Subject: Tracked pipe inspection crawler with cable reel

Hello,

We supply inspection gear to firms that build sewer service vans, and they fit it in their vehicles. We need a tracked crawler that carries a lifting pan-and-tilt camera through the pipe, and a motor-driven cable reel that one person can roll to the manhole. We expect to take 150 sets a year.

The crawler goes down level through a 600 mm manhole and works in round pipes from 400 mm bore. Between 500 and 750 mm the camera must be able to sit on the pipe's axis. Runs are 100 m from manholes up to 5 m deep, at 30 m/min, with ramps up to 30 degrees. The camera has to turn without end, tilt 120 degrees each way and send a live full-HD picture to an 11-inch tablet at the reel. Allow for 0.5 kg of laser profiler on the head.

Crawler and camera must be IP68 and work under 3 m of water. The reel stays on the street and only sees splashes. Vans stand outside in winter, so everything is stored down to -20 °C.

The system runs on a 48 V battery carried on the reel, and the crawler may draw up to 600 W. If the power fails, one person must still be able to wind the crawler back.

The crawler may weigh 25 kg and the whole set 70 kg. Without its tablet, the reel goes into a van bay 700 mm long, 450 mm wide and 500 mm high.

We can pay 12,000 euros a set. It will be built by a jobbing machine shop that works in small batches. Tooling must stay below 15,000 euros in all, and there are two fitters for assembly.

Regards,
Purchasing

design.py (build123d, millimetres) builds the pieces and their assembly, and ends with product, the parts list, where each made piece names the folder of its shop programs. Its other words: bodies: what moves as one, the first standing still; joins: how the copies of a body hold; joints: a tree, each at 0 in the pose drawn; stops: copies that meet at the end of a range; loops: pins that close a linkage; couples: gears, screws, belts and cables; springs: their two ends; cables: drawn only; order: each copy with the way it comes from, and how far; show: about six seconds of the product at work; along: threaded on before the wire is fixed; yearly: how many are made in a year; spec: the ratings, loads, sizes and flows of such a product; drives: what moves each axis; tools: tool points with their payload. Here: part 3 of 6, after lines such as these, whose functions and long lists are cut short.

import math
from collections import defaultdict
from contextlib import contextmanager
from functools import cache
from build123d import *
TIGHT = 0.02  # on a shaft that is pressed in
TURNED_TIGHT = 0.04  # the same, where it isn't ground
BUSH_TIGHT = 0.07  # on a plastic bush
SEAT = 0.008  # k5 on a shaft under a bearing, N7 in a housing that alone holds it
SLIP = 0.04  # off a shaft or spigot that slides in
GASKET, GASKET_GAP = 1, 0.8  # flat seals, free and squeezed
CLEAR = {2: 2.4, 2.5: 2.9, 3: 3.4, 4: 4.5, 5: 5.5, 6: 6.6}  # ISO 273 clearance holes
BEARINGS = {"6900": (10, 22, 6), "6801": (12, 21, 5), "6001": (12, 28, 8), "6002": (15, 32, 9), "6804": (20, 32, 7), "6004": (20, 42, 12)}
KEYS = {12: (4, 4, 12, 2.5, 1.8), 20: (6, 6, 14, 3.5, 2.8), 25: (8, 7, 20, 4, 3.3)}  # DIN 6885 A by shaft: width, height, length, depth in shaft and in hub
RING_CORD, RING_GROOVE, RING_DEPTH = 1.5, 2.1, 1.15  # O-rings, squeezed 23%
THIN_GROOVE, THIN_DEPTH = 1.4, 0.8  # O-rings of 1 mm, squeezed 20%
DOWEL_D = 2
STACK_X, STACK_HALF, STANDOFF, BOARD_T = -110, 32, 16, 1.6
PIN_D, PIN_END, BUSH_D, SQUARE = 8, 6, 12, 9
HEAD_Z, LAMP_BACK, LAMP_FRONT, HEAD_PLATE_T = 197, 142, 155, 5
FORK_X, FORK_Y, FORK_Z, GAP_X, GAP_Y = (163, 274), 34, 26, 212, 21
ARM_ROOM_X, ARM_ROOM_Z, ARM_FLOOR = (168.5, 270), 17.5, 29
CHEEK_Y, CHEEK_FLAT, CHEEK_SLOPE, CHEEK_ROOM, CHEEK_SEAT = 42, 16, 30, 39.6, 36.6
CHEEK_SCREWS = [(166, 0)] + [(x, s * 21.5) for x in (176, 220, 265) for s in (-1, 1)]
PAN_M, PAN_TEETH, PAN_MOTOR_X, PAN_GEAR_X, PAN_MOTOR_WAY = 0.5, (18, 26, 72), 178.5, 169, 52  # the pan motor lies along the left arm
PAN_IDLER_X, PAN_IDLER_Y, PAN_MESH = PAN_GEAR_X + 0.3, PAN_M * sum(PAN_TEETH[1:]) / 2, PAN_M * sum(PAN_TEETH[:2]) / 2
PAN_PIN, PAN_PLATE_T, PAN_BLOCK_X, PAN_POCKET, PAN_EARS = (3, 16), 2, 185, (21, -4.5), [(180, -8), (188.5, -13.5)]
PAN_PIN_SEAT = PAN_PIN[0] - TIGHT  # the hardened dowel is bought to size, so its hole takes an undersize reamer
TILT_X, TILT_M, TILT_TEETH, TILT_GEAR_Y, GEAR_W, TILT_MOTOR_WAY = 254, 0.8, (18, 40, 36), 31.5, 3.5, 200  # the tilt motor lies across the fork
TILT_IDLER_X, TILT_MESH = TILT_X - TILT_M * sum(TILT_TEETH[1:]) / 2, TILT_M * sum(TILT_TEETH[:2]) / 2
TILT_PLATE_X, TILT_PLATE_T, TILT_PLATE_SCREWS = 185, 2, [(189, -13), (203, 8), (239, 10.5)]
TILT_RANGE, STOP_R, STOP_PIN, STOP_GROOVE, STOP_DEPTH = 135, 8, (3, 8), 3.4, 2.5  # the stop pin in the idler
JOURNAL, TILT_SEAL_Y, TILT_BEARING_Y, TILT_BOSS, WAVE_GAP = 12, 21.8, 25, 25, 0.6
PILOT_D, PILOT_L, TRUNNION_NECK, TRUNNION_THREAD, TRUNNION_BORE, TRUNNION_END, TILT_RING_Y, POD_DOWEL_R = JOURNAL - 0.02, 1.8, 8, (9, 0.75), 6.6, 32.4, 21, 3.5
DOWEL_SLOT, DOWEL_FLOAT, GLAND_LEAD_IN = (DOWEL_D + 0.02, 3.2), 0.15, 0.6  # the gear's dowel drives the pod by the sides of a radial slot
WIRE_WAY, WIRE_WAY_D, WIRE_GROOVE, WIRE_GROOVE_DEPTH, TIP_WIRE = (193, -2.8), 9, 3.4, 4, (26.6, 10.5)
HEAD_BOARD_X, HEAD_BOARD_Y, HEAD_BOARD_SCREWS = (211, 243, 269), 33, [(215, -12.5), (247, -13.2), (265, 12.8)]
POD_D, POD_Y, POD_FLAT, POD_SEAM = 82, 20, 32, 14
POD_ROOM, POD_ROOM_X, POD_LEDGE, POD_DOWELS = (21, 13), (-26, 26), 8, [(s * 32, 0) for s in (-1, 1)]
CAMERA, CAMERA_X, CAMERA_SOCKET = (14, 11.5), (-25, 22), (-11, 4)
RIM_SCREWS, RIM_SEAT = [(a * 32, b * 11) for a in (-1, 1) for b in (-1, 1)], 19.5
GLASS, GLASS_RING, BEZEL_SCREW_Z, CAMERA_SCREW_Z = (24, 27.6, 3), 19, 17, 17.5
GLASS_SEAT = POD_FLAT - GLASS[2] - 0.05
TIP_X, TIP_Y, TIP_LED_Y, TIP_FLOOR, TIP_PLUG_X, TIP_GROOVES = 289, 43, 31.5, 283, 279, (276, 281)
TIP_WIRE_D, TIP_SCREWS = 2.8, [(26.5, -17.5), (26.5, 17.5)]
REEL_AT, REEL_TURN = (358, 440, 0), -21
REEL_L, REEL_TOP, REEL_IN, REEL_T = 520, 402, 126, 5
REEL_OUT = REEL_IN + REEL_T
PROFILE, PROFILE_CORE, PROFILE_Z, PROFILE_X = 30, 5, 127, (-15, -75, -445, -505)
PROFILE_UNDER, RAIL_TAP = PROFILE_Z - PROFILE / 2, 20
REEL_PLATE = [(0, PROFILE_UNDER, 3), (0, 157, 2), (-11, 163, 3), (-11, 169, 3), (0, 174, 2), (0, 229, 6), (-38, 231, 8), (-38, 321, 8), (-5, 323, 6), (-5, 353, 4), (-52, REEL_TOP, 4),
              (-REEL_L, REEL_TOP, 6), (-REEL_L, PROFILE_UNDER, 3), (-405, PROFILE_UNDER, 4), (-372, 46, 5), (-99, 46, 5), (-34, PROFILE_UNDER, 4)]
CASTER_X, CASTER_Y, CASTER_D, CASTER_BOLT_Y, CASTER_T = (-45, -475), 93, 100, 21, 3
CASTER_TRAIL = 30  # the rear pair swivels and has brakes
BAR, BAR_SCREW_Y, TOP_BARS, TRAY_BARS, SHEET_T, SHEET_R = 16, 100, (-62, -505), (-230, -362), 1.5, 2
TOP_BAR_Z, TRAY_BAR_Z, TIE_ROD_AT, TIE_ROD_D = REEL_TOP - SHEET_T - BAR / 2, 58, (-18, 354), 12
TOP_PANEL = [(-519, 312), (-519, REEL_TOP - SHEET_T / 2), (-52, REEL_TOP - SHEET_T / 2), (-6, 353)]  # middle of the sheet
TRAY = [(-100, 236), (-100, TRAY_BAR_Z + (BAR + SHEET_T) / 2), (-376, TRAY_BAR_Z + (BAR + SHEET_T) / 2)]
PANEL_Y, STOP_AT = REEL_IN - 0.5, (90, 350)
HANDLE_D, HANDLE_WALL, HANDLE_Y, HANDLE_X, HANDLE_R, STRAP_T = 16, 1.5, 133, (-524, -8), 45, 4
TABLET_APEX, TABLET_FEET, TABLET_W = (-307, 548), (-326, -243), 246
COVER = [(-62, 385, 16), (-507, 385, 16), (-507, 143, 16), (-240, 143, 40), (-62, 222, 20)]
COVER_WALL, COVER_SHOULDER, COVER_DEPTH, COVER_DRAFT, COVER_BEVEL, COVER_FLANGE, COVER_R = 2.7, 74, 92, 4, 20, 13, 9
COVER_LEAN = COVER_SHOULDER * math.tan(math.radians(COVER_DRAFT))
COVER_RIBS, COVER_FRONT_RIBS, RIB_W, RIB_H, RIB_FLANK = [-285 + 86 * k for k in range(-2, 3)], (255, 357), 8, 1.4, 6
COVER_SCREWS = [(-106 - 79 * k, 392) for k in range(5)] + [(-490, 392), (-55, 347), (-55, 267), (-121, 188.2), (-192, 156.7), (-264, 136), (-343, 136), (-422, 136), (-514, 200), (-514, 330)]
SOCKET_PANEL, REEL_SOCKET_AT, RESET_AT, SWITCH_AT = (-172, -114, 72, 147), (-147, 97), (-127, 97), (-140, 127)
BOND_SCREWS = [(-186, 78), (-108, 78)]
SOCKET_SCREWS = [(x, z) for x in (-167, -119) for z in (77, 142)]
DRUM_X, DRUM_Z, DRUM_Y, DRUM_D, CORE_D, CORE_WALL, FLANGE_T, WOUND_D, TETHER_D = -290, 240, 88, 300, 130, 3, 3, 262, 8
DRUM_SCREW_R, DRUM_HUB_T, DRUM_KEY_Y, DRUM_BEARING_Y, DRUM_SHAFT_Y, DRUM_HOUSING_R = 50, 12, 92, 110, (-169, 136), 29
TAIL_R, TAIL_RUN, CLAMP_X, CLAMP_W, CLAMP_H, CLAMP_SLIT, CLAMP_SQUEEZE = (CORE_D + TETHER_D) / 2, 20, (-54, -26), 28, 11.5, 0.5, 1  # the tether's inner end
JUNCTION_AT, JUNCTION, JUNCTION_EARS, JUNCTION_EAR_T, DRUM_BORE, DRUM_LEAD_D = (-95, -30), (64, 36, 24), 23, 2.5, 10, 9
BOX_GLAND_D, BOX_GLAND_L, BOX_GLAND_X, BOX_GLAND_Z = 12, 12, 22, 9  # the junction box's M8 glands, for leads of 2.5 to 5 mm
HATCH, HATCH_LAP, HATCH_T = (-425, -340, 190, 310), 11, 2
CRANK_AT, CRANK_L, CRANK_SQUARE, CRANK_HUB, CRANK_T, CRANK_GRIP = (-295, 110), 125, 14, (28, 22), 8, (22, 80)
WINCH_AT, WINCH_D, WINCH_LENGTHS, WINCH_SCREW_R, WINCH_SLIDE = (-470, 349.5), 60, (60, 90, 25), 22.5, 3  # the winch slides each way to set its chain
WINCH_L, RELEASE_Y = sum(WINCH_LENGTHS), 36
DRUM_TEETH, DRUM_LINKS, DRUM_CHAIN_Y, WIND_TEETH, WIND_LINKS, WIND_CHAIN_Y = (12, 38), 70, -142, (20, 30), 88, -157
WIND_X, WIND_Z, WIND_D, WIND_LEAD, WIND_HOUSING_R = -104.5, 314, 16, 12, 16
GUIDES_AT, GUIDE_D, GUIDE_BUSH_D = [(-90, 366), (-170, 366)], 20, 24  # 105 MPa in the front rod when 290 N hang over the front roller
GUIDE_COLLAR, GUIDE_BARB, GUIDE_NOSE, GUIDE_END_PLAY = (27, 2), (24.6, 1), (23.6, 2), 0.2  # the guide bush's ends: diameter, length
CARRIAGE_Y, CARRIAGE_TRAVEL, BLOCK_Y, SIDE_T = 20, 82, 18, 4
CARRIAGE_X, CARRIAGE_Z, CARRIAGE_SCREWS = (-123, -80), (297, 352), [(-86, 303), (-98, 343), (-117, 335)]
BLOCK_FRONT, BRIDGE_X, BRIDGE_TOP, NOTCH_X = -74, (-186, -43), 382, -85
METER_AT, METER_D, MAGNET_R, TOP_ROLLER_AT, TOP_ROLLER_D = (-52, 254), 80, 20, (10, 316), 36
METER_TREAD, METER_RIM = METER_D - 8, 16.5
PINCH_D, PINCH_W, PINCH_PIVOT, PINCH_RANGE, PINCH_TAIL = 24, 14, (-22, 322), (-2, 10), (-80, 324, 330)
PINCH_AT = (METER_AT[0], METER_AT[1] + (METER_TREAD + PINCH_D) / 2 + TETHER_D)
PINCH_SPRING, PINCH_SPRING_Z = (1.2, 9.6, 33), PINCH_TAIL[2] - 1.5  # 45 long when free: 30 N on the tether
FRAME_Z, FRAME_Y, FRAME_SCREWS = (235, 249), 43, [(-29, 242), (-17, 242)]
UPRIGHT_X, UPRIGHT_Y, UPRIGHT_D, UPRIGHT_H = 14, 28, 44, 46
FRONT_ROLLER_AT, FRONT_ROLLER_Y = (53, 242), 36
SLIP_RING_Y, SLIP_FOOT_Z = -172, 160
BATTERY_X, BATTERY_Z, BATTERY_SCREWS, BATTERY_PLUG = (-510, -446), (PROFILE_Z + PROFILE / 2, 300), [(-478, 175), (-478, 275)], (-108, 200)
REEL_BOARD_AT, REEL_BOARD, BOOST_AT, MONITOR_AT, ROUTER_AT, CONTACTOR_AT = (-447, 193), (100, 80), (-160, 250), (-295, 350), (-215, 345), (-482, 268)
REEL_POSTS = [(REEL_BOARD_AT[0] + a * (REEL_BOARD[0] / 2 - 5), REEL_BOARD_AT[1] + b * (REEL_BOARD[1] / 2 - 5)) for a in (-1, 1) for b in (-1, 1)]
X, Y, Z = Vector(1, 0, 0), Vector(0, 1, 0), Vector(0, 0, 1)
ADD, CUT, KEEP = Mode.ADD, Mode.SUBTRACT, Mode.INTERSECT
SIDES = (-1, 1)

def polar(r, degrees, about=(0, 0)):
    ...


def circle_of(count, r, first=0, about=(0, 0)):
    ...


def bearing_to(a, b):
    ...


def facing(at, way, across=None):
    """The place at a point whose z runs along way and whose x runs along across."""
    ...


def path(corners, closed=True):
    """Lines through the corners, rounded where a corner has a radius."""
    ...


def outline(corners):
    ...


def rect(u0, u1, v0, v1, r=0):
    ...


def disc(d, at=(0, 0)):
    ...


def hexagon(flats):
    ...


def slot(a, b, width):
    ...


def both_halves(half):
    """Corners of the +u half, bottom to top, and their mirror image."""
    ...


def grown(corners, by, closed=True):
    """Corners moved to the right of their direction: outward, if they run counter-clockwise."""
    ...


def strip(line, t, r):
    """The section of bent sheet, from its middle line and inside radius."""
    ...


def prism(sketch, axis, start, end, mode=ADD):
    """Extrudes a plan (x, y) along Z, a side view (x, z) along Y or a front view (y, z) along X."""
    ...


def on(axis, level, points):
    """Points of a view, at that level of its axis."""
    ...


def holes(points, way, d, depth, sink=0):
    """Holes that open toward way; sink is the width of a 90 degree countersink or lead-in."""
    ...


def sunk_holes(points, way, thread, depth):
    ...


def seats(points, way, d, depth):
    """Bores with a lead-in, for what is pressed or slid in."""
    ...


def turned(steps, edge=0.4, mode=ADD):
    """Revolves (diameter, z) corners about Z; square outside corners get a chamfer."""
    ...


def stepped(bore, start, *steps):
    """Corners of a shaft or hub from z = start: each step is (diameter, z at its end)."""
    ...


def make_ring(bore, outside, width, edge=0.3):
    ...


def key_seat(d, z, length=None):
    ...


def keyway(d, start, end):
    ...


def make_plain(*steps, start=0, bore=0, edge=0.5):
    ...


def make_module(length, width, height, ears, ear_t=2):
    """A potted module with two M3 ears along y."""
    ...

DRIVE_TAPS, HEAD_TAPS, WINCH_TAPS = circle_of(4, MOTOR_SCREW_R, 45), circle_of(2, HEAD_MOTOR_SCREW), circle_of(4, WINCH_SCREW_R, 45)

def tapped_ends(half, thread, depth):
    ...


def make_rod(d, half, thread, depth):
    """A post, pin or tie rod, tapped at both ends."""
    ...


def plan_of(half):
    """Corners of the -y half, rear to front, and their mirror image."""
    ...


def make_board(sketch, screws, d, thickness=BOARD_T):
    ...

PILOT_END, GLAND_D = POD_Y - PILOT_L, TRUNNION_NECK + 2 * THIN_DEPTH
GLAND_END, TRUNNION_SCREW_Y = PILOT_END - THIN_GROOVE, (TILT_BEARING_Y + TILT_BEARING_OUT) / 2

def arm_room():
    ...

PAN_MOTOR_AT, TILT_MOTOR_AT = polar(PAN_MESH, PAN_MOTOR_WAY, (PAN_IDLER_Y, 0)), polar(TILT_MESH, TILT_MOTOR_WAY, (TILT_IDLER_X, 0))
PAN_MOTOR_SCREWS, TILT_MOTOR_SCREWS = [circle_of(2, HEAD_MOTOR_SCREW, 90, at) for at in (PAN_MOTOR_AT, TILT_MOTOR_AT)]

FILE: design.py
def make_cheek_cover():
    """In the side view; z is the distance from the fork's middle."""
    (back, tip), (rear, front) = FORK_X, ARM_ROOM_X
    inner, drop = FORK_Y + GASKET_GAP, (FORK_Z - CHEEK_FLAT) * math.tan(math.radians(CHEEK_SLOPE))
    with BuildPart() as cover:
        prism(outline(both_halves([(FORK_Z, inner), (FORK_Z, CHEEK_Y - drop), (CHEEK_FLAT, CHEEK_Y)])), X, back, tip)
        prism(outline([(back, inner), (tip, inner), (tip, CHEEK_Y), (back + 7, CHEEK_Y), (back, CHEEK_Y - 0.7 * drop)]), Y, -FORK_Z, FORK_Z, KEEP)
        prism(outline(plan_of([(rear + 2.5, -1.5, 1), (rear, -4.5, 2.2), (rear, -ARM_ROOM_Z, 4.2), (front, -ARM_ROOM_Z, 4.2)])), Z, inner, CHEEK_SEAT + 0.4, CUT)
        prism(rect(PAN_GEAR_X + GEAR_W + 1, front, -ARM_ROOM_Z, ARM_ROOM_Z, 2.2) & arm_room(), Z, inner, CHEEK_ROOM, CUT)
        prism(rect(232, 269, -10, 10, 4.2), Z, CHEEK_Y - 0.5, CHEEK_Y, CUT)
        holes(on(Z, CHEEK_Y, CHEEK_SCREWS), Z, CLEAR[2], 10)
        holes(on(Z, CHEEK_Y, CHEEK_SCREWS), Z, 4.2, CHEEK_Y - CHEEK_SEAT)
    return cover.part


def make_pan_bracket():
    """It carries the pan motor and the idler's pin, and lies against the wall of its pocket."""
    back, low, edge, high = PAN_MOTOR_X - PAN_PLATE_T, PAN_POCKET[0] + 0.3, PAN_POCKET[1] + SLIP, ARM_ROOM_Z - 0.3
    ear, top, front = ARM_FLOOR + 4, PAN_MOTOR_AT[0] + 6, PAN_EARS[1][0] + 3
    with BuildPart() as bracket:
        prism(outline([(low, edge), (ARM_FLOOR, edge), (ARM_FLOOR, -high), (ear, -high), (ear, -2, 3.2), (top, 2, 2), (top, high, 2), (low + 3, high, 2), (low, 6, 4)]), X, back, PAN_MOTOR_X)
        prism(outline([(low, edge), (ARM_FLOOR, edge), (ARM_FLOOR, -high), (ear, -high), (ear, -2), (PAN_IDLER_Y + 3, 0, 3.2), (PAN_IDLER_Y + 1, 2.7), (low, 2.7)]), X, PAN_MOTOR_X, PAN_BLOCK_X)
        prism(rect(ARM_FLOOR, ear, -high, -10), X, PAN_BLOCK_X, front)
        prism(disc(2.4, (ARM_FLOOR - 0.8, edge - 0.8)), X, back, front, CUT)
        holes(on(X, back, [PAN_MOTOR_AT]), -X, 6, PAN_PLATE_T)
        holes([(back, PAN_IDLER_Y, 0)], -X, PAN_PIN_SEAT, PAN_BLOCK_X - back)
        sunk_holes(on(X, back, PAN_MOTOR_SCREWS), -X, 2, PAN_PLATE_T)
        holes(on(Y, ear, PAN_EARS), Y, CLEAR[2.5], 4)
    return bracket.part


def make_tilt_plate():
    """It carries the tilt motor, and shuts the groove of the right tip lamp's leads off from the gears."""
    edge, front = ARM_ROOM_Z - 0.3, ARM_ROOM_X[1] - 0.3
    with BuildPart() as plate:
        prism(outline([(TILT_PLATE_X, -edge, 2), (TILT_IDLER_X - 10, -edge, 2), (TILT_IDLER_X - 10, 4), (front, 4, 1), (front, edge, 4.2), (TILT_PLATE_X, edge, 2)]), Z, 0, TILT_PLATE_T)
        prism([disc(2 * STOP_R + STOP_GROOVE + 2, (TILT_IDLER_X, 0)), disc(TILT_BOSS + 0.6, (TILT_X, 0))], Z, 0, TILT_PLATE_T, CUT)
        holes(on(Z, TILT_PLATE_T, [TILT_MOTOR_AT]), Z, 6.1, TILT_PLATE_T)
        sunk_holes(on(Z, TILT_PLATE_T, TILT_PLATE_SCREWS + TILT_MOTOR_SCREWS), Z, 2, TILT_PLATE_T)
    return plate.part


def make_head_board():
    """Seen from the left, so that y runs down. It leaves room for the pan motor, and for the left tip lamp's leads."""
    (back, step, front), half = HEAD_BOARD_X, ARM_ROOM_Z - 1
    corners = [(back, 0, 1), (step, 0, 1), (step, -half, 1), (front, -half, 3.2), (front, 7, 1), (front - 7, 7, 1), (front - 7, half, 1), (back, half, 1)]
    return make_board(outline(corners) - disc(6, (TILT_X, 0)), [(x, -z) for x, z in HEAD_BOARD_SCREWS], 2.2)


def pod_room():
    """In the front view."""
    return rect(-POD_ROOM[0], POD_ROOM[0], -POD_ROOM[1], POD_ROOM[1], 4.2)


POD_SEAL = grown(both_halves([(POD_ROOM[0], -POD_ROOM[1], 4.2), (POD_ROOM[0], POD_ROOM[1], 4.2)]), 2.3)


def pod_slice(back, front):
    """The pod turns about z and looks along x."""
    turned([(0, -POD_Y), (POD_D - 8, -POD_Y), (POD_D, 4 - POD_Y), (POD_D, POD_Y - 4), (POD_D - 8, POD_Y), (0, POD_Y)])
    prism(rect(back, front, -POD_D, POD_D), Z, -POD_Y, POD_Y, KEEP)


def make_pod():
    """One piece holds both journals, their seats bored from its turned faces; the camera slides in from the front."""
    with BuildPart() as pod:
        pod_slice(-POD_D, POD_SEAM)
        prism(pod_room(), X, POD_LEDGE, POD_SEAM, CUT)
        prism(rect(-CAMERA[0] - 0.5, CAMERA[0] + 0.5, -CAMERA[1] - 0.5, POD_ROOM[1], 4.2), X, POD_ROOM_X[0], POD_LEDGE, CUT)
        prism(outline(grown(POD_SEAL, RING_GROOVE / 2)) - outline(grown(POD_SEAL, -RING_GROOVE / 2)), X, POD_SEAM - RING_DEPTH, POD_SEAM, CUT)
        holes(on(X, POD_SEAM, RIM_SCREWS), X, 2.5, 8)
        holes(on(X, POD_SEAM, POD_DOWELS), X, DOWEL_D, 5)
        holes([(POD_LEDGE, s * CAMERA_SCREW_Z, 0) for s in SIDES], X, 2, 5.4)
        seats([(0, 0, -POD_Y)], -Z, JOURNAL, POD_Y - GLAND_END)
        holes([(0, 0, -POD_Y)], -Z, 3, POD_Y - CAMERA[1])
        prism(slot(*[(POD_DOWEL_R + s * DOWEL_FLOAT, 0) for s in SIDES], DOWEL_SLOT[0]), Z, -GLAND_END, DOWEL_SLOT[1] - GLAND_END, CUT)
        seats([(0, 0, POD_Y)], Z, JOURNAL, PILOT_L)
        holes([(0, 0, PILOT_END)], Z, GLAND_D, THIN_GROOVE, GLAND_D + GLAND_LEAD_IN)
        holes([(0, 0, POD_Y)], Z, TRUNNION_THREAD[0], POD_Y - POD_ROOM[1])  # M9 x 0.75
    return pod.part


def make_pod_lid():
    """The pod's front: screwed metal to metal over an O-ring, on two dowels. It comes off with the pod in the fork."""
    with BuildPart() as lid:
        pod_slice(POD_SEAM, POD_FLAT)
        prism(pod_room(), X, POD_SEAM, POD_ROOM_X[1], CUT)
        prism(rect(-GLASS[0] / 2 - 0.2, GLASS[0] / 2 + 0.2, -GLASS[1] / 2 - 0.2, GLASS[1] / 2 + 0.2, 3.2), X, GLASS_SEAT, POD_FLAT, CUT)
        prism(disc(GLASS_RING + 2 * RING_GROOVE) - disc(GLASS_RING), X, GLASS_SEAT - RING_DEPTH, GLASS_SEAT, CUT)
        holes(on(X, POD_FLAT, RIM_SCREWS), X, 5, POD_FLAT - RIM_SEAT)
        holes(on(X, RIM_SEAT, RIM_SCREWS), X, CLEAR[2.5], RIM_SEAT - POD_SEAM)
        holes(on(X, POD_SEAM, POD_DOWELS), -X, DOWEL_D + 0.05, 4)
        holes([(POD_FLAT, 0, 0)], X, 17, 8)
        holes([(POD_FLAT, s * BEZEL_SCREW_Z, 0) for s in SIDES], X, 2.5, 5)
    return lid.part


def glass_outline():
    return rect(-GLASS[0] / 2, GLASS[0] / 2, -GLASS[1] / 2, GLASS[1] / 2, 3.2)


def make_window():
    return make_board(glass_outline(), [], 0, GLASS[2])


def make_bezel():
    return make_board(rect(-21, 21, -16, 16, 5) - rect(-11, 11, -13, 13, 3.5), [(s * BEZEL_SCREW_Z, 0) for s in SIDES], CLEAR[2.5], 1.5)


def camera_plug_nose(tight):
    """In the front view; the cut corner is its key."""
    y, z = CAMERA_SOCKET
    return outline(grown([(y - 1.5, z - 3), (y + 1.5, z - 3), (y + 1.5, z + 2), (y + 0.5, z + 3), (y - 1.5, z + 3)], tight / 2))


def make_zoom_camera():
    """Its socket lies in the front face, beside the lens."""
    (half, high), (back, front) = CAMERA, CAMERA_X
    with BuildPart() as camera:
        prism(rect(-half, half, -high, high, 4.2), X, back, front)
        prism(disc(16), X, front, front + 3.5)
        prism(slot((-CAMERA_SCREW_Z, 0), (CAMERA_SCREW_Z, 0), 6), X, POD_LEDGE, POD_LEDGE + 2)
        holes([(POD_LEDGE + 2, s * CAMERA_SCREW_Z, 0) for s in SIDES], X, CLEAR[2], 2)
        prism(camera_plug_nose(0), X, front - 2, front, CUT)
    return camera.part


def make_camera_plug():
    """Lengthwise it passes through the trunnion."""
    (y, z), front = CAMERA_SOCKET, CAMERA_X[1]
    with BuildPart() as plug:
        prism(camera_plug_nose(TIGHT), X, front - 2, front)
        prism(rect(y - 2, y + 2, z - 3.5, z + 3.5), X, front, front + 2.5)
    return plug.part


TIP_HALF = [(GAP_Y, -22), (GAP_Y + 4, -FORK_Z), (TIP_Y - 7, -FORK_Z), (TIP_Y, -CHEEK_FLAT)]
TIP_OUTLINE = TIP_HALF + [(y, -z) for y, z in TIP_HALF[::-1]]


def tip_lens(less):
    return slot((TIP_LED_Y, -7), (TIP_LED_Y, 7), 10 - 2 * less)


def tip_room():
    return rect(24.5, TIP_Y - 4, -13.5, 13.5, 2.2)


def make_tip_lamp():
    """In the front view; z is the crawler's x."""
    with BuildPart() as lamp:
        prism(outline(TIP_OUTLINE), Z, FORK_X[1], TIP_X)
        chamfer(lamp.faces().sort_by(Axis.Z)[-1].edges(), 1.5)
        for x in TIP_GROOVES:
            prism(rect(GAP_Y - 1, TIP_Y + 1, -30, 30) - outline(grown(TIP_OUTLINE, -1)), Z, x, x + 1, CUT)
        prism(tip_room(), Z, FORK_X[1], TIP_FLOOR, CUT)
        prism(tip_lens(1.2), Z, TIP_FLOOR, TIP_X, CUT)
        prism(tip_lens(0), Z, TIP_X - 2, TIP_X, CUT)
        holes(on(Z, TIP_X, TIP_SCREWS), Z, CLEAR[2.5], TIP_X - FORK_X[1])
        holes(on(Z, TIP_X, TIP_SCREWS), Z, 5, 4)
        holes([(TIP_Y, 0, TIP_PLUG_X)], X, 3, 5)
    return lamp.part


TIP_PADS = (TIP_LED_Y, -2)


def tip_lead():
    """In the lamp's frame: from the fork's wire hole to the board."""
    mouth, start, end = (TIP_WIRE[0], -TIP_WIRE[1]), FORK_X[1], TIP_FLOOR - BOARD_T
    aside = math.dist(mouth, TIP_PADS)
    bends = path([(-1, 0), (3.3, 0, 3), (end - start - 3.3, aside, 3), (end - start + 1, aside)], False)
    return Plane((*mouth, start), Z, Z.cross(Vector(*TIP_PADS) - Vector(*mouth))) * bends


def make_tip_potting():
    """Poured in through the lamp's side port, it seals the board and the mouth of the fork's wire hole, and closes round the leads."""
    lead = tip_lead()
    with BuildPart() as potting:
        prism(tip_room(), Z, FORK_X[1], TIP_FLOOR - BOARD_T)
        sweep(Plane(lead @ 0, z_dir=lead % 0) * disc(1.8), lead, mode=CUT)
    return potting.part


def make_tip_window():
    return make_board(tip_lens(0.1), [], 0, 2)


def make_tip_board():
    return make_board(rect(-6.5, 6.5, -13, 13, 2.2), [], 0)


# ================================================================ reel (side views: x forward, y up)
RAILS_AT, BARS_AT = [(x, PROFILE_Z) for x in PROFILE_X], [(x, TOP_BAR_Z) for x in TOP_BARS] + [(x, TRAY_BAR_Z) for x in TRAY_BARS]
PLATE_SUNK = {6: RAILS_AT + GUIDES_AT, 5: [*BARS_AT, *circle_of(3, DRUM_HOUSING_R, 90, (DRUM_X, DRUM_Z))], 4: circle_of(3, WIND_HOUSING_R, 270, (WIND_X, WIND_Z))}
WINCH_SCREWS, SLIP_FOOT_SCREWS = [(WINCH_AT[0] + u, WINCH_AT[1] + v) for u, v in WINCH_TAPS], [(DRUM_X + s * 10, SLIP_FOOT_Z) for s in SIDES]
BOOST_EARS, ROUTER_EARS, CONTACTOR_EARS, LEAD_HOLE, DRIVE_HOLE, PANEL_HOLE, TRAY_HOLE = 35, 24, 24, (-285, 96), (-380, 165), (-235, 175), (-105, 160)
BOX_SCREWS = [(x, z + s * ears) for (x, z), ears in ((BOOST_AT, BOOST_EARS), (MONITOR_AT, ROUTER_EARS), (ROUTER_AT, ROUTER_EARS), (CONTACTOR_AT, CONTACTOR_EARS)) for s in SIDES]


def reel_plate(outside):
    """What both plates share; outside is 1 or -1, the way along z to the outer face."""
    face = max(outside, 0) * REEL_T
    prism(outline(REEL_PLATE), Z, 0, REEL_T)
    for thread, points in PLATE_SUNK.items():
        sunk_holes(on(Z, face, points), Z * outside, thread, REEL_T)
    holes(on(Z, face, [TIE_ROD_AT]), Z * outside, CLEAR[5], REEL_T)
    holes(on(Z, face, [(WIND_X, WIND_Z)]), Z * outside, 14, REEL_T)  # a sleeve backs the bearing's inner ring through it while the wind screw is pressed in


def make_drive_side_plate():
    (x0, x1, z0, z1), toward_drum = SOCKET_PANEL, bearing_to(WINCH_AT, (DRUM_X, DRUM_Z))
    with BuildPart() as plate:
        reel_plate(1)
        prism(rect(x0 + 9, x1 - 4, z0 + 11, z1 - 10, 4), Z, 0, REEL_T, CUT)
        for d, points in ((30.3, [WINCH_AT]), (CLEAR[5], WINCH_SCREWS)):
            prism([slot(polar(-WINCH_SLIDE, toward_drum, p), polar(WINCH_SLIDE, toward_drum, p), d) for p in points], Z, 0, REEL_T, CUT)
        for d, points in ((26, [(DRUM_X, DRUM_Z)]), (19, [DRIVE_HOLE, PANEL_HOLE]), (12, [LEAD_HOLE]), (CLEAR[4], BOND_SCREWS), (4, COVER_SCREWS + SLIP_FOOT_SCREWS), (3, SOCKET_SCREWS + REEL_POSTS + BOX_SCREWS)):
            holes(on(Z, REEL_T, points), Z, d, REEL_T)
    return plate.part


HATCH_SCREWS = [(x + a * HATCH_LAP / 2, z + b * HATCH_LAP / 2) for x, a in zip(HATCH[:2], SIDES) for z, b in zip(HATCH[2:], SIDES)]


def make_open_side_plate():
    with BuildPart() as plate:
        reel_plate(-1)
        sunk_holes(on(Z, 0, BATTERY_SCREWS), -Z, 5, REEL_T)
        prism([rect(-80, -56, 318, 362, 6), rect(-84, -76, 152, 192, 3)], Z, 0, REEL_T, CUT)
        prism(rect(*HATCH, 8), Z, 0, REEL_T, CUT)
        for d, points in ((CRANK_HUB[0] + 2, [(DRUM_X, DRUM_Z)]), (CRANK_GRIP[0] + 1, [(CRANK_AT[0] + CRANK_L, CRANK_AT[1])]), (6, [CRANK_AT]), (4, HATCH_SCREWS)):
            holes(on(Z, REEL_T, points), Z, d, REEL_T)
    return plate.part


def make_hatch():
    """The drum turns the tether's clamp and its junction box behind it."""
    x0, x1, z0, z1 = HATCH
    return make_board(rect(x0 - HATCH_LAP, x1 + HATCH_LAP, z0 - HATCH_LAP, z1 + HATCH_LAP, 5), HATCH_SCREWS, CLEAR[4], HATCH_T)


def make_hand_crank():
    """It is stowed with its grip through the side plate; turned over, it goes on the drum shaft's square and swings clear under the handle."""
    (hub, hub_l), (grip, grip_l), half = CRANK_HUB, CRANK_GRIP, CRANK_SQUARE / 2
    with BuildPart() as crank:
        prism(slot((0, 0), (CRANK_L, 0), grip + 4), Z, 0, CRANK_T)
        prism(disc(hub), Z, 0, hub_l)
        with Locations((CRANK_L, 0, 0)):
            add(make_plain((grip, 0), start=-grip_l, edge=3))
        prism(rect(-half, half, -half, half), Z, 0, hub_l, CUT)
    return crank.part


def profile_outline():
    """30 x 30 with four T-slots."""
    half = PROFILE / 2
    side = [(half, -half), (half, -3.1), (half - 2.2, -3.1), (half - 2.2, -8), (half - 4.5, -8), (6.5, -4), (6.5, 4), (half - 4.5, 8), (half - 2.2, 8), (half - 2.2, 3.1), (half, 3.1)]
    return [polar(math.hypot(*p), bearing_to((0, 0), p) + 90 * k) for k in range(4) for p in side]


def make_base_rail():
    with BuildPart() as rail:
        prism(outline(profile_outline()) - disc(PROFILE_CORE), Z, -REEL_IN, REEL_IN)
        tapped_ends(REEL_IN, 6, RAIL_TAP)
        holes([(0, PROFILE / 2, s * CASTER_Y + e * CASTER_BOLT_Y) for s in SIDES for e in SIDES], Y, CLEAR[6], PROFILE)
    return rail.part


def make_cross_bar():
    with BuildPart() as bar:
        Box(BAR, BAR, 2 * REEL_IN)
        tapped_ends(REEL_IN, 5, 14)
        holes([(0, BAR / 2, s * BAR_SCREW_Y) for s in SIDES], Y, 5, BAR)
    return bar.part


def make_tie_rod():
    return make_rod(TIE_ROD_D, REEL_IN, 5, 14)


def make_guide_rod():
    return make_rod(GUIDE_D, REEL_IN, 6, 15)


def make_top_panel():
    with BuildPart() as panel:
        prism(strip(TOP_PANEL, SHEET_T, SHEET_R), Y, -PANEL_Y, PANEL_Y)
        holes([(x, s * BAR_SCREW_Y, REEL_TOP) for x in TOP_BARS for s in SIDES], Z, CLEAR[5], SHEET_T)
        holes(on(X, -REEL_L, [STOP_AT]), -X, 22.5, 4)
        holes([(-REEL_L, RELEASE_Y, WINCH_AT[1])], -X, 12, 4)
    return panel.part


def make_tray():
    with BuildPart() as tray:
        prism(strip(TRAY, SHEET_T, SHEET_R), Y, -PANEL_Y, PANEL_Y)
        holes([(x, s * BAR_SCREW_Y, TRAY[1][1] + 1) for x in TRAY_BARS for s in SIDES], Z, CLEAR[5], 2)
        holes(on(X, TRAY[0][0] + 1, [TRAY_HOLE]), X, 19, 2)
    return tray.part


def make_handle():
    back, front = HANDLE_X
    line = path([(back, -HANDLE_Y), (front, -HANDLE_Y, HANDLE_R), (front, HANDLE_Y, HANDLE_R), (back, HANDLE_Y)], False)
    with BuildPart() as handle:
        sweep(Plane(line @ 0, z_dir=line % 0) * (disc(HANDLE_D) - disc(HANDLE_D - 2 * HANDLE_WALL)).faces()[0], line)
    return handle.part


def make_handle_strap():
    return make_board(rect(-9, 9, -HANDLE_Y - 5, HANDLE_Y + 5, 3), [(0, s * BAR_SCREW_Y) for s in SIDES], CLEAR[5], STRAP_T)


def cover_form(more):
    """The cover's dome, its surface moved outward by more."""
    foot, shoulder, crown, _ = grown([(0, 0), (-COVER_LEAN, COVER_SHOULDER), (-COVER_LEAN - COVER_BEVEL, COVER_DEPTH), (-100, COVER_DEPTH)], more, False)
    rims = [Pos(0, 0, z) * path([(u, v, corner[2] + more) for (u, v, _), corner in zip(grown(COVER, by), COVER)]) for by, z in ((foot[0], 0), shoulder, crown)]
    dome = Solid.make_loft(rims, ruled=True)
    return dome.fillet(COVER_R + more, [edge for edge in dome.edges() if (edge @ 0).Z > 1 and abs((edge @ 0).Z - (edge @ 1).Z) < 0.01])


def cover_rib(x, more):
    """An upright rib with sloping flanks; over the slanted wall it ends on the crown."""
    (_, top, _), _, _, (knee, bottom, _), (front, chin, _) = COVER
    wall = [(0, 0), (COVER_LEAN, COVER_SHOULDER, COVER_R), (COVER_LEAN + COVER_BEVEL, COVER_DEPTH, COVER_R)]
    end = bottom + (x - knee) * (chin - bottom) / (front - knee) + COVER_BEVEL + 10
    lower = [(bottom + u, *rest) for u, *rest in wall] if x < knee else [(end, 0), (end, COVER_DEPTH - 6), (end + 18, COVER_DEPTH, COVER_R)]
    line, rims = [(top - u, *rest) for u, *rest in wall] + lower[::-1], []
    for side, across, by in ((-1, RIB_FLANK, -0.4), (-1, 0, RIB_H), (1, 0, RIB_H), (1, RIB_FLANK, -0.4)):
        first, *middle, last = grown(line, more + by, False)
        rims.append(Plane.YZ.offset(x + side * (RIB_W / 2 + across + 0.15 * more)) * path([(first[0], 0), *middle, (last[0], 0)]))
    return Solid.make_loft(rims, ruled=True)


def cover_front_rib(z, more):
    """A level rib on the front wall; it runs out under the shoulder."""
    front, rims = COVER[0][0] + more, []
    for side, across, by in ((-1, RIB_FLANK, -0.4), (-1, 0, RIB_H), (1, 0, RIB_H), (1, RIB_FLANK, -0.4)):
        wall = [(front + out - COVER_LEAN * depth / COVER_SHOULDER, depth) for out, depth in ((by, 0), (by, COVER_SHOULDER - 16), (-0.8, COVER_SHOULDER - 6))]
        rims.append(Plane.XZ.offset(-z - side * (RIB_W / 4 + across / 2 + 0.15 * more)) * path([*wall, (front - 20, wall[-1][1]), (front - 20, 0)]))
    return Solid.make_loft(rims, ruled=True)


def ribbed_form(more):
    with BuildPart() as form:
        add(cover_form(more))
        add([cover_rib(x, more) for x in COVER_RIBS])
        add([cover_front_rib(z, more) for z in COVER_FRONT_RIBS])
    return form.part


def make_side_cover():
    outside, inside = ribbed_form(0), ribbed_form(-COVER_WALL)
    with BuildPart() as cover:
        prism(outline(grown(COVER, COVER_FLANGE)), Z, 0, COVER_WALL)
        add(outside)
        add(inside, mode=CUT)
        holes(on(Z, COVER_WALL, COVER_SCREWS), Z, CLEAR[4], COVER_WALL)
    return cover.part


def make_socket_panel():
    x, z = SWITCH_AT
    return make_board(rect(*SOCKET_PANEL, 5) - disc(16.2, REEL_SOCKET_AT) - disc(12.2, RESET_AT) - rect(x - 9.6, x + 9.6, z - 6.45, z + 6.45), SOCKET_SCREWS, CLEAR[3], 2)


def make_rocker_switch():
    with BuildPart() as switch:
        prism(rect(-9.5, 9.5, -6.35, 6.35), Z, -11, 0)
        prism(rect(-10.5, 10.5, -7.5, 7.5), Z, 0, 2)
        prism(outline([(-8.3, 2), (8.3, 2), (8.3, 5.1), (-8.3, 3)]), Y, -5, 5)
        prism(rect(-3.9, 3.9, -2.4, 2.4), Z, -17.1, -11)
        prism(outline(both_halves([(9.5, -7), (10.1, -2.1)])), Y, -3, 3)
    return switch.part


CASTER_TOP = PROFILE_UNDER - CASTER_D / 2

def caster_plate():
    """A caster's z is from its axle."""
    prism(rect(-38, 38, -30, 30, 6), Z, CASTER_TOP - CASTER_T, CASTER_TOP)
    holes([(s * PROFILE, e * CASTER_BOLT_Y, CASTER_TOP) for s in SIDES for e in SIDES], Z, CLEAR[6], CASTER_T)


def caster_legs(corners):
    for s in SIDES:
        prism(outline(corners), Y, s * 19, s * 22)
        prism(hexagon(14), Y, s * 22, s * 27)
    prism(disc(10), Y, -22, 22)


def make_caster_fork():
    """With the rocker pedal of its side brake, released."""
    under = CASTER_TOP - CASTER_T
    with BuildPart() as fork:
        caster_plate()
        caster_legs([(-22, under), (-19, 20, 40), (-9, -11, 8), (9, -11, 8), (19, 20, 40), (22, under)])
        prism(outline(both_halves([(8, -8, 4), (24, 6), (24, 9)])), Y, 22, 24.5)
        prism([rect(s * 16, s * 24, 7, 9) for s in SIDES], Y, 22, 34)
    return fork.part


def make_swivel_plate():
    with BuildPart() as plate:
        caster_plate()
        turned(stepped(0, 50.8, (20, 52.8), (12, CASTER_TOP - CASTER_T)))
    return plate.part


def make_swivel_fork():
    """With its brake pedal, released."""
    crown = CASTER_TOP - CASTER_T - 0.1
    with BuildPart() as fork:
        prism(disc(50, (CASTER_TRAIL, 0)) - disc(12.1, (CASTER_TRAIL, 0)), Z, 52.9, crown)
        caster_legs([(42, crown), (18, crown), (14, 49), (-30, 49), (-30, 42), (-9, -11, 8), (9, -11, 8), (42, 40, 20)])
        prism(outline([(-23, 46), (-47, 42), (-47, 45), (-23, 49)]), Y, -20, 20)
    return fork.part


def make_caster_hub():
    with BuildPart() as hub:
        turned([(10.1, -18.7), (20, -18.7), (24, -13), (62, -12), (66, -15), (70, -15), (70, 15), (66, 15), (62, 12), (24, 13), (20, 18.7), (10.1, 18.7)], 0)
    return hub.part


def make_caster_tyre():
    with BuildPart() as tyre:
        revolve(Plane.XZ * outline([(35, -16), (CASTER_D / 2, -16, 10), (CASTER_D / 2, 16, 10), (35, 16)]), Axis.Z)
    return tyre.part


DRUM_SCREW_Y, SPROCKET_SCREW_Z, SPROCKET_KEY_Z = 98, 8, 4.5


def make_drum_shaft():
    """Drawn tube, turned down at both ends, with a square for the hand crank; z is the reel's y. The slip ring's leads run through it."""
    (near, far), end, half = DRUM_SHAFT_Y, DRUM_BEARING_Y + BEARINGS["6004"][2], (CRANK_SQUARE - 0.1) / 2
    with BuildPart() as shaft:
        turned(stepped(DRUM_BORE, near, (20 - SLIP, -end), (20 + SEAT, -DRUM_BEARING_Y), (25, DRUM_BEARING_Y), (20 + SEAT, end), (18, far)))
        holes([(-12.5, 0, DRUM_SCREW_Y)], -X, DRUM_LEAD_D, 12.5)
        prism(rect(9, 14, -10, 10), Z, near, WIND_CHAIN_Y - 1, CUT)
        prism(disc(22) - rect(-half, half, -half, half), Z, end + 0.5, far, CUT)
        key_seat(20, DRUM_CHAIN_Y - SPROCKET_KEY_Z)
        for s in SIDES:
            key_seat(25, s * DRUM_KEY_Y)
    return shaft.part


def make_drum_hub():
    with BuildPart() as hub:
        turned(stepped(25.25, DRUM_Y - DRUM_HUB_T, (CORE_D - 2 * CORE_WALL - 0.3, DRUM_Y), (44, DRUM_BEARING_Y - 4)), 0.8)
        holes(on(Z, DRUM_Y, circle_of(4, DRUM_SCREW_R, 45)), Z, 5, DRUM_HUB_T)
        holes([(22, 0, DRUM_SCREW_Y)], X, 6, 22)
        holes([(-22, 0, DRUM_SCREW_Y)], -X, DRUM_LEAD_D, 22)
        keyway(25, DRUM_Y - DRUM_HUB_T, DRUM_BEARING_Y)
    return hub.part


def make_drum_core():
    with BuildPart() as core:
        prism(disc(CORE_D) - disc(CORE_D - 2 * CORE_WALL), Z, -DRUM_Y, DRUM_Y)
    return core.part


FLANGE_OUT = DRUM_Y + FLANGE_T
CLAMP_SCREWS = [(x, TAIL_R + s * 9) for x in (CLAMP_X[0] + 6, CLAMP_X[1] - 6) for s in SIDES]
JUNCTION_SCREWS = [(JUNCTION_AT[0] + s * JUNCTION_EARS, JUNCTION_AT[1]) for s in SIDES]


def make_drum_flange():
    with BuildPart() as flange:
        prism(disc(DRUM_D) - disc(44.4), Z, 0, FLANGE_T)
        prism(slot((-TAIL_RUN, TAIL_R), (TAIL_RUN, TAIL_R), TETHER_D + 2), Z, 0, FLANGE_T, CUT)
        for d, points in ((CLEAR[5], circle_of(4, DRUM_SCREW_R, 45)), (4, CLAMP_SCREWS), (3, JUNCTION_SCREWS)):
            holes(on(Z, FLANGE_T, points), Z, d, FLANGE_T)
    return flange.part


def clamp_groove(tight=0):
    """In the view along the tether."""
    r = TETHER_D / 2 + 0.2
    return slot((TAIL_R, FLANGE_OUT + TETHER_D - CLAMP_SQUEEZE - r), (TAIL_R, FLANGE_OUT - r), 2 * r + tight)


def make_tether_clamp():
    """Four screws squeeze the tether on the flange by an eighth: it holds 1 kN, against the winch's 580 N at the most."""
    with BuildPart() as clamp:
        prism(rect(TAIL_R - CLAMP_W / 2, TAIL_R + CLAMP_W / 2, FLANGE_OUT + CLAMP_SLIT, FLANGE_OUT + CLAMP_H) - clamp_groove(), X, *CLAMP_X)
        holes(on(Z, FLANGE_OUT + CLAMP_H, CLAMP_SCREWS), Z, CLEAR[4], CLAMP_H)
    return clamp.part


def make_junction_box():
    """With its screwed lid, and a gland each for the tether, the slip ring's power lead and its signal lead."""
    length, width, height = JUNCTION
    with BuildPart() as box:
        add(make_module(length, width, height, JUNCTION_EARS, JUNCTION_EAR_T))
        prism(rect(-length, length, -width, width) - rect(0.5 - length / 2, length / 2 - 0.5, 0.5 - width / 2, width / 2 - 0.5, 1.5), Z, height - 5, height - 4.5, CUT)
        holes([(a * (length / 2 - 4), b * (width / 2 - 4), height) for a in SIDES for b in SIDES], Z, 5, 1)
        prism(disc(16, (0, BOX_GLAND_Z)), X, length / 2, length / 2 + 16)
        prism([disc(BOX_GLAND_D, (s * BOX_GLAND_X, BOX_GLAND_Z)) for s in SIDES], Y, -width / 2, -width / 2 - BOX_GLAND_L)
    return box.part


def make_wound_tether():
    turns, r = round(2 * DRUM_Y / TETHER_D), WOUND_D / 2
    edges = [-DRUM_Y + TETHER_D * k for k in range(turns + 1)]
    top = [Edge.make_three_point_arc((r - 3, a), (r, (a + b) / 2), (r - 3, b)) for a, b in zip(edges, edges[1:])]
    rest = path([(r - 3, DRUM_Y), (CORE_D / 2, DRUM_Y), (CORE_D / 2, -DRUM_Y), (r - 3, -DRUM_Y)], False)
    inside, outside = DRUM_Y - TETHER_D / 2 - 0.5, FLANGE_OUT + TETHER_D / 2 - 0.01
    end = Plane.XZ.offset(-TAIL_R) * path([(TAIL_RUN + 3, inside), (TAIL_RUN / 2, inside, 36), (-TAIL_RUN / 2, outside, 36), (CLAMP_X[0] - 2, outside)], False)
    with BuildPart() as tether:
        sweep(Plane(end @ 0, z_dir=end % 0) * disc(TETHER_D), end)
        prism(rect(0, DRUM_D, FLANGE_OUT + 1, DRUM_D) - clamp_groove(TURNED_TIGHT), X, *CLAMP_X, CUT)
        revolve(Plane.XZ * Face(Wire(top + rest.edges())), Axis.Z)
    return tether.part


def make_bearing_housing(size, d, screw_r, thread):
    """It stands on a side plate at z = 0."""
    _, outside, width = BEARINGS[size]
    with BuildPart() as housing:
        turned([(outside - 5, 0), (d, 0), (d, width + 4), (outside - SEAT, width + 4), (outside - SEAT, 4), (outside - 5, 4)], 0.5)
        holes(on(Z, width + 4, circle_of(3, screw_r)), Z, thread, width + 4)
    return housing.part


def make_drum_housing():
    return make_bearing_housing("6004", 72, DRUM_HOUSING_R, 5)


def make_wind_housing():
    return make_bearing_housing("6900", 42, WIND_HOUSING_R, 4)


SLIP_BRACKET = [(-REEL_OUT - SHEET_T / 2, SLIP_FOOT_Z - 7), (-REEL_OUT - SHEET_T / 2, SLIP_FOOT_Z + 12), (SLIP_RING_Y - SHEET_T / 2, SLIP_FOOT_Z + 12), (SLIP_RING_Y - SHEET_T / 2, DRUM_Z + 20)]
SLIP_BRACKET_W, SLIP_SCREWS = 36, [(0, DRUM_Z + s * 14) for s in SIDES]


def make_slip_bracket():
    with BuildPart() as bracket:
        prism(strip(SLIP_BRACKET, SHEET_T, SHEET_R), X, -SLIP_BRACKET_W / 2, SLIP_BRACKET_W / 2)
        holes([(x - DRUM_X, -REEL_OUT, z) for x, z in SLIP_FOOT_SCREWS], Y, CLEAR[4], SHEET_T)
        holes([(0, SLIP_RING_Y, DRUM_Z)], Y, 14, SHEET_T)
        holes(on(Y, SLIP_RING_Y, SLIP_SCREWS), Y, CLEAR[3], SHEET_T)
    return bracket.part


def make_reel_slip_ring():
    with BuildPart() as ring:
        turned([(10.1, 0), (36, 0), (36, 5), (22, 5), (22, 32), (0, 32), (0, 22), (10.1, 22)])
        holes([(s * 14, 0, 0) for s in SIDES], -Z, 3, 5)
    return ring.part


WIND_END = REEL_IN - 4 - BEARINGS["6900"][2]


def make_wind_screw():
    slant = math.degrees(math.atan(WIND_LEAD / 2 / WIND_D))
    with BuildPart() as screw:
        turned(stepped(0, WIND_CHAIN_Y - 12, (10 - SLIP, 4 - REEL_IN), (10 + SEAT, -WIND_END), (WIND_D, WIND_END), (10 + SEAT, REEL_IN - 4)))
        for s in SIDES:
            with Locations(*[Location((0, 0, (k + s / 4) * WIND_LEAD), (s * slant, 0, 0)) for k in range(-7, 8)]):
                add(make_ring(WIND_D - 3, WIND_D + 6, 2, 0), mode=CUT)
        prism(rect(4.5, 6, -5, 5), Z, WIND_CHAIN_Y - 12, WIND_CHAIN_Y, CUT)
    return screw.part


def make_carriage_block():
    """It rides on both guide rods; the pinch arm's tail swings between the faces of its notch."""
    back, (low, high), (x, z), (tail, *edges) = CARRIAGE_X[0], CARRIAGE_Z, PINCH_PIVOT, PINCH_TAIL
    floor, roof = [polar(math.hypot(tail - x, edge - z), bearing_to(PINCH_PIVOT, (tail, edge)) - swing, PINCH_PIVOT)[1] for edge, swing in zip(edges, PINCH_RANGE)]
    with BuildPart() as block:
        prism(outline([(back, low, 4), (BLOCK_FRONT, low, 4), (BLOCK_FRONT, floor), (NOTCH_X, floor, 4.2), (NOTCH_X, roof, 4.2), (BLOCK_FRONT, roof), (BLOCK_FRONT, high, 4.2), (BRIDGE_X[1], high), (BRIDGE_X[1], BRIDGE_TOP),
                       (BRIDGE_X[0], BRIDGE_TOP, 6), (BRIDGE_X[0], 356, 10), (back, 324, 10)]), Z, -BLOCK_Y, BLOCK_Y)
        seats([(WIND_X, WIND_Z, BLOCK_Y)], Z, 26, 2 * BLOCK_Y)
        seats(on(Z, BLOCK_Y, GUIDES_AT), Z, GUIDE_BUSH_D, 2 * BLOCK_Y)
        holes([(back, WIND_Z, 0)], -X, 4, 8)
        holes([(PINCH_AT[0], BRIDGE_TOP, 0)], Y, 12, BRIDGE_TOP - high)  # M12 for the screw that sets the pinch spring
        for s in SIDES:
            holes(on(Z, s * BLOCK_Y, CARRIAGE_SCREWS), Z * s, 4, 10.5)
    return block.part


def make_pinch_arm():
    """In the side view. Its roller presses the tether on the measuring wheel."""
    (x, z), (tail, under, top), half, nose = PINCH_AT, PINCH_TAIL, BLOCK_Y - 0.3, PINCH_PIVOT[0] + 8
    with BuildPart() as arm:
        prism(outline([(tail, under), (x - 9, under, 4.2), (x - 7, z - 7, 5), (x + 6, z - 7, 6), (nose, PINCH_PIVOT[1] - 6, 6), (nose, top, 6), (tail, top)]), Z, -half, half)
        prism(rect(x - 14, x + 17, -PINCH_W / 2 - 0.3, PINCH_W / 2 + 0.3, 3.2), Y, z - 7, under - 0.5, CUT)
        holes([(x, top, 0)], Y, PINCH_SPRING[1] + 0.4, top - PINCH_SPRING_Z)
        holes([(*PINCH_PIVOT, half)], Z, ROLLER_BORE, 2 * half)
        holes([(x, z, half)], Z, 6, 2 * half)
    return arm.part


def make_pinch_roller():
    return make_plain((PINCH_D, PINCH_W / 2), start=-PINCH_W / 2, bore=6.2)


def make_guide_bush():
    """It is pressed in up to its collar, and its barb springs out behind the carriage block: they hold it in frost, when its seat is slack."""
    (collar_d, collar_l), (barb_d, barb_l), (nose_d, nose_l), seat = GUIDE_COLLAR, GUIDE_BARB, GUIDE_NOSE, 2 * BLOCK_Y
    bore, barb = GUIDE_D + 0.2, -GUIDE_END_PLAY - barb_l
    with BuildPart() as bush:
        turned([(bore, barb - nose_l), (nose_d, barb - nose_l), *stepped(bore, barb, (barb_d, -GUIDE_END_PLAY), (GUIDE_BUSH_D + BUSH_TIGHT, seat), (collar_d, seat + collar_l))[1:]], 0)
        chamfer(bush.edges().filter_by(GeomType.CIRCLE).group_by(SortBy.RADIUS)[0], 0.3)
    return bush.part


COUNTER_AT, MAGNET_SEAT, CARRIAGE_PINS = polar(MAGNET_R, 135, METER_AT), 5.9, [METER_AT, TOP_ROLLER_AT, PINCH_PIVOT]


def make_carriage_cheek():
    (back, front), (low, high) = CARRIAGE_X, CARRIAGE_Z
    x, z = TOP_ROLLER_AT
    with BuildPart() as cheek:
        prism(outline([(back, low, 4), (front - 4, low, 6), (front + 2, 254, 8), (-44, FRAME_Z[0], 8), (-10, FRAME_Z[0], 3), (-10, z - 7, 5), (x + 7, z - 7, 6), (x + 7, z + 7, 6), (-8, z + 10, 8), (front, high, 8), (back, high, 4)]), Z, 0, SIDE_T)
        for d, points in ((WIND_D + 3, [(WIND_X, WIND_Z)]), (CLEAR[4], CARRIAGE_SCREWS + CARRIAGE_PINS), (4, FRAME_SCREWS), (8, [COUNTER_AT])):
            holes(on(Z, SIDE_T, points), Z, d, SIDE_T)
    return cheek.part


def make_roller_frame():
    (low, high), inner = FRAME_Z, BLOCK_Y + SIDE_T
    r = (high - low) / 2
    front = FRONT_ROLLER_AT[0] + r
    with BuildPart() as frame:
        prism(outline([(-35, low), (front, low, r), (front, high, r), (-35, high)]), Y, -FRAME_Y, FRAME_Y)
        prism([rect(-50, -6, -inner, inner, 3.2), rect(32, front + 10, -FRONT_ROLLER_Y, FRONT_ROLLER_Y, 3.2)], Z, low, high, CUT)
        holes([(UPRIGHT_X, s * UPRIGHT_Y, high) for s in SIDES], Z, 6, high - low)
        for s in SIDES:
            holes(on(Y, s * FRAME_Y, [*FRAME_SCREWS, FRONT_ROLLER_AT]), Y * s, CLEAR[4], FRAME_Y - inner)
            holes([(UPRIGHT_X, s * FRAME_Y, low + r)], Y * s, 4, FRAME_Y - UPRIGHT_Y)
    return frame.part


ROLLER_BORE, METER_FACE = PIN_D + 0.2, 13


def make_measuring_wheel():
    """A spacer on each side keeps its rim off the cheeks."""
    half, d = METER_RIM, METER_D
    side = [(ROLLER_BORE, METER_FACE), (d - 14, METER_FACE), (d - 10, half), (d, half), (d, half - 4), (METER_TREAD, half - 9)]
    with BuildPart() as wheel:
        turned([(u, -z) for u, z in side] + side[::-1])
        holes(on(Z, METER_FACE, circle_of(6, MAGNET_R)), Z, MAGNET_SEAT, 3)  # the magnets are pressed in
    return wheel.part


def make_top_roller():
    half = BLOCK_Y - 0.3
    with BuildPart() as roller:
        turned([(ROLLER_BORE, -half), (13, -half), (13, -7), (TOP_ROLLER_D - 5, -7), (TOP_ROLLER_D, -3), (TOP_ROLLER_D, 3), (TOP_ROLLER_D - 5, 7), (13, 7), (13, half), (ROLLER_BORE, half)])
    return roller.part


def make_upright_roller():
    with BuildPart() as roller:
        turned([(ROLLER_BORE, 0), (UPRIGHT_D, 0), (UPRIGHT_D, UPRIGHT_H), (14, UPRIGHT_H), (14, UPRIGHT_H - 6.6), (ROLLER_BORE, UPRIGHT_H - 6.6)], 1)
    return roller.part


def make_front_roller():
    half = FRONT_ROLLER_Y - 0.3
    side = [(ROLLER_BORE, half), (34, half), (34, half - 5), (26, half - 12)]
    with BuildPart() as roller:
        turned([(u, -z) for u, z in side] + side[::-1], 1)
    return roller.part


def make_roller_pin():
    return make_rod(PIN_D, BLOCK_Y, 4, 10.5)


def make_front_pin():
    return make_rod(PIN_D, FRONT_ROLLER_Y, 4, 10.5)


def make_power_module():
    """Its foot stands on the rear rails. It slides out backward once two screws are out; its lead plugs in."""
    with BuildPart() as module:
        prism(rect(*BATTERY_X, BATTERY_Z[0] + 8, BATTERY_Z[1], 6), Y, 2 - REEL_IN, REEL_IN)
        prism(rect(*BATTERY_X, -55, 55), Z, BATTERY_Z[0], BATTERY_Z[0] + 15)
        prism(disc(16, BATTERY_PLUG), X, BATTERY_X[1], BATTERY_X[1] + 10)
        holes(on(Y, REEL_IN, BATTERY_SCREWS), Y, 5, 14)
    return module.part


def make_reel_board():
    half = [v / 2 for v in REEL_BOARD]
    return make_board(rect(-half[0], half[0], -half[1], half[1], 2), [(x - REEL_BOARD_AT[0], z - REEL_BOARD_AT[1]) for x, z in REEL_POSTS], 3.2)


TABLET_FOOT = (TABLET_FEET[1], REEL_TOP + 3)
TABLET_L, TABLET_LEAN = math.dist(TABLET_FOOT, TABLET_APEX), bearing_to(TABLET_FOOT, TABLET_APEX)
TABLET_PLANE = Plane((TABLET_FOOT[0], 0, TABLET_FOOT[1]), Y, (math.sin(math.radians(TABLET_LEAN)), 0, -math.cos(math.radians(TABLET_LEAN))))


def tablet_outline(rim):
    return rect(rim - TABLET_W / 2, TABLET_W / 2 - rim, rim, TABLET_L - rim, 8 - rim / 2)


def make_tablet_cover():
    fold = [(TABLET_FEET[1] + 1.3, REEL_TOP), TABLET_APEX, (TABLET_FEET[0], REEL_TOP)]
    with BuildPart() as cover:
        prism(outline(fold) - outline(grown(fold, -2.5)), Y, -TABLET_W / 2, TABLET_W / 2)
        extrude(TABLET_PLANE.offset(-1) * tablet_outline(0), 10)
        extrude(TABLET_PLANE.offset(1.5) * tablet_outline(6.03), 10, mode=CUT)
    return cover.part


def make_tablet():
    return make_board(tablet_outline(6), [], 0, 7)


def make_plug(thread, nut, *steps):
    """A cable plug whose coupling nut is tapped from z = 0."""
    with BuildPart() as plug:
        turned(stepped(0, 0, *steps), 1)
        holes([(0, 0, 0)], -Z, thread, nut)
        holes([(0, 0, 0)], -Z, TETHER_D, steps[-1][1])
    return plug.part


def make_tether_plug():
    return make_plug(22, 12, (29, 18), (22, 42), (14, 56))


def make_head_plug():
    with BuildPart() as plug:
        turned(stepped(0, 0, (10, 9), (8.5, 22), (6.5, 29)), 0.6)
        holes([(0, 0, 0)], -Z, 8, 7)
    return plug.part


def make_supply_plug():
    return make_plug(16, 7, (20, 10), (15, 22), (12, 28))


def make_shoulder_screw():
    with BuildPart() as screw:
        turned(stepped(0, -11, (6, 0), (PIN_D - 0.03, 40), (13, 45.5)))
        prism(hexagon(4), Z, 45.5, 42.5, CUT)
    return screw.part


# ================================================================ where each copy goes, and in what order
places, bodies, joins, order, joints, couples, stops = defaultdict(list), defaultdict(list, reel=[]), [], [], [], [], []
# Every screw in or on something that turns or shakes (tracks, lift, head, drum, carriage, casters) is set with medium threadlocker.
CAP, BUTTON, SUNK_HEAD, GRUB = "Cap screw", "Button screw", "Countersunk screw", "Set screw"
SCREW_STANDARDS = {CAP: "ISO4762", BUTTON: "ISO7380", SUNK_HEAD: "ISO10642", GRUB: "ISO4026"}
CRAWLER, HEAD, REEL = Location(), Pos(0, 0, HEAD_Z), Location(REEL_AT, REEL_TURN)


def point(frame, p):
    return [round(v, 3) for v in (frame * Pos(p)).position]


def heading(frame, way):
    return [round(v, 6) for v in (frame * Pos(way)).position - frame.position]


def lean(degrees):
    """A direction in the side view."""
    return Vector(math.cos(math.radians(degrees)), 0, math.sin(math.radians(degrees)))


class Bench:
    """Steps of assembly on one body, given in the frame of crawler, head or reel."""

    def __init__(self, body, frame=CRAWLER, steps=order):
        self.body, self.frame, self.steps = body, frame, steps

    def copy(self, piece, at, body=None, **held):
        """held: join=copy, such as press="Hull-1"."""
        places[piece].append(self.frame * at)
        name = f"{piece}-{len(places[piece])}"
        bodies[body or self.body].append(name)
        joins.extend([name, other, how] for how, other in held.items())
        return name

    def step(self, names, way=None, travel=80):
        """way: where the copies come from, a list of moves from their place outward, or a word for in_place."""
        if isinstance(way, str):
            move = {"in_place": way}
        elif isinstance(way, list):
            move = {"path": [heading(self.frame, leg) for leg in way]}
        else:
            move = {} if way is None else {"from": heading(self.frame, way), "travel": travel}
        self.steps.append({"put": names, **move})
        return names

    def put(self, piece, at, way=None, travel=80, body=None, **held):
        return self.step([self.copy(piece, at, body, **held)], way, travel)[0]

    def several(self, piece, points, way, travel=40, body=None, **held):
        return self.step([self.copy(piece, facing(p, way), body, **held) for p in points], way, travel)

    def screws(self, kind, thread, length, points, way, body=None):
        return self.several(f"{kind} M{thread}x{length}", points, way, length + 12, body)

    def set_screw(self, thread, length, hub, z, tip, body=None):
        """On the +x side of the piece placed at hub, with its point at radius tip."""
        self.screws(GRUB, thread, length, [(hub * Pos(tip + length, 0, z)).position], Vector(heading(hub, X)), body)

    def key(self, d, hub, z, body=None):
        """On the +x side of the shaft of diameter d whose place is hub."""
        self.put(f"Key {KEYS[d][0]}", hub * Pos(0, 0, z), Vector(heading(hub, X)), 20, body)

    def bearing(self, size, at, way, inner, outer, travel=60):
        """inner, outer: each ring's body and the copy that it is pressed to, if that is there yet."""
        rings = [self.copy(f"{size} {ring} ring", at, body, **({"press": seat} if seat else {})) for ring, (body, seat) in (("inner", inner), ("outer", outer))]
        return self.step(rings, way, travel)

    def gearmotor(self, piece, shaft, at, output, body, way=None, travel=80):
        """The case at its place, and its shaft with the flat as at output."""
        return self.step([self.copy(piece, at), self.copy(shaft, output, body)], way, travel)

    @contextmanager
    def aside(self, name, way=None, travel=80, body=None, frame=None):
        """What is built inside goes in as one group."""
        group = Bench(body or self.body, frame or self.frame, [])
        yield group
        order.append({"group": name, "steps": group.steps})
        self.step([f"@{name}"], way, travel)

    def joint(self, name, moves, at, axis, kind="hinge", base=None, **more):
        joints.append({"name": name, "type": kind, "on": base or self.body, "moves": moves, "at": point(self.frame, at), "axis": heading(self.frame, axis), **more})


def couple(follows, drive, between, **how):
    couples.append({"follows": follows, "drive": drive, "between": between, **how})


def side_name(s):
    return "left" if s > 0 else "right"
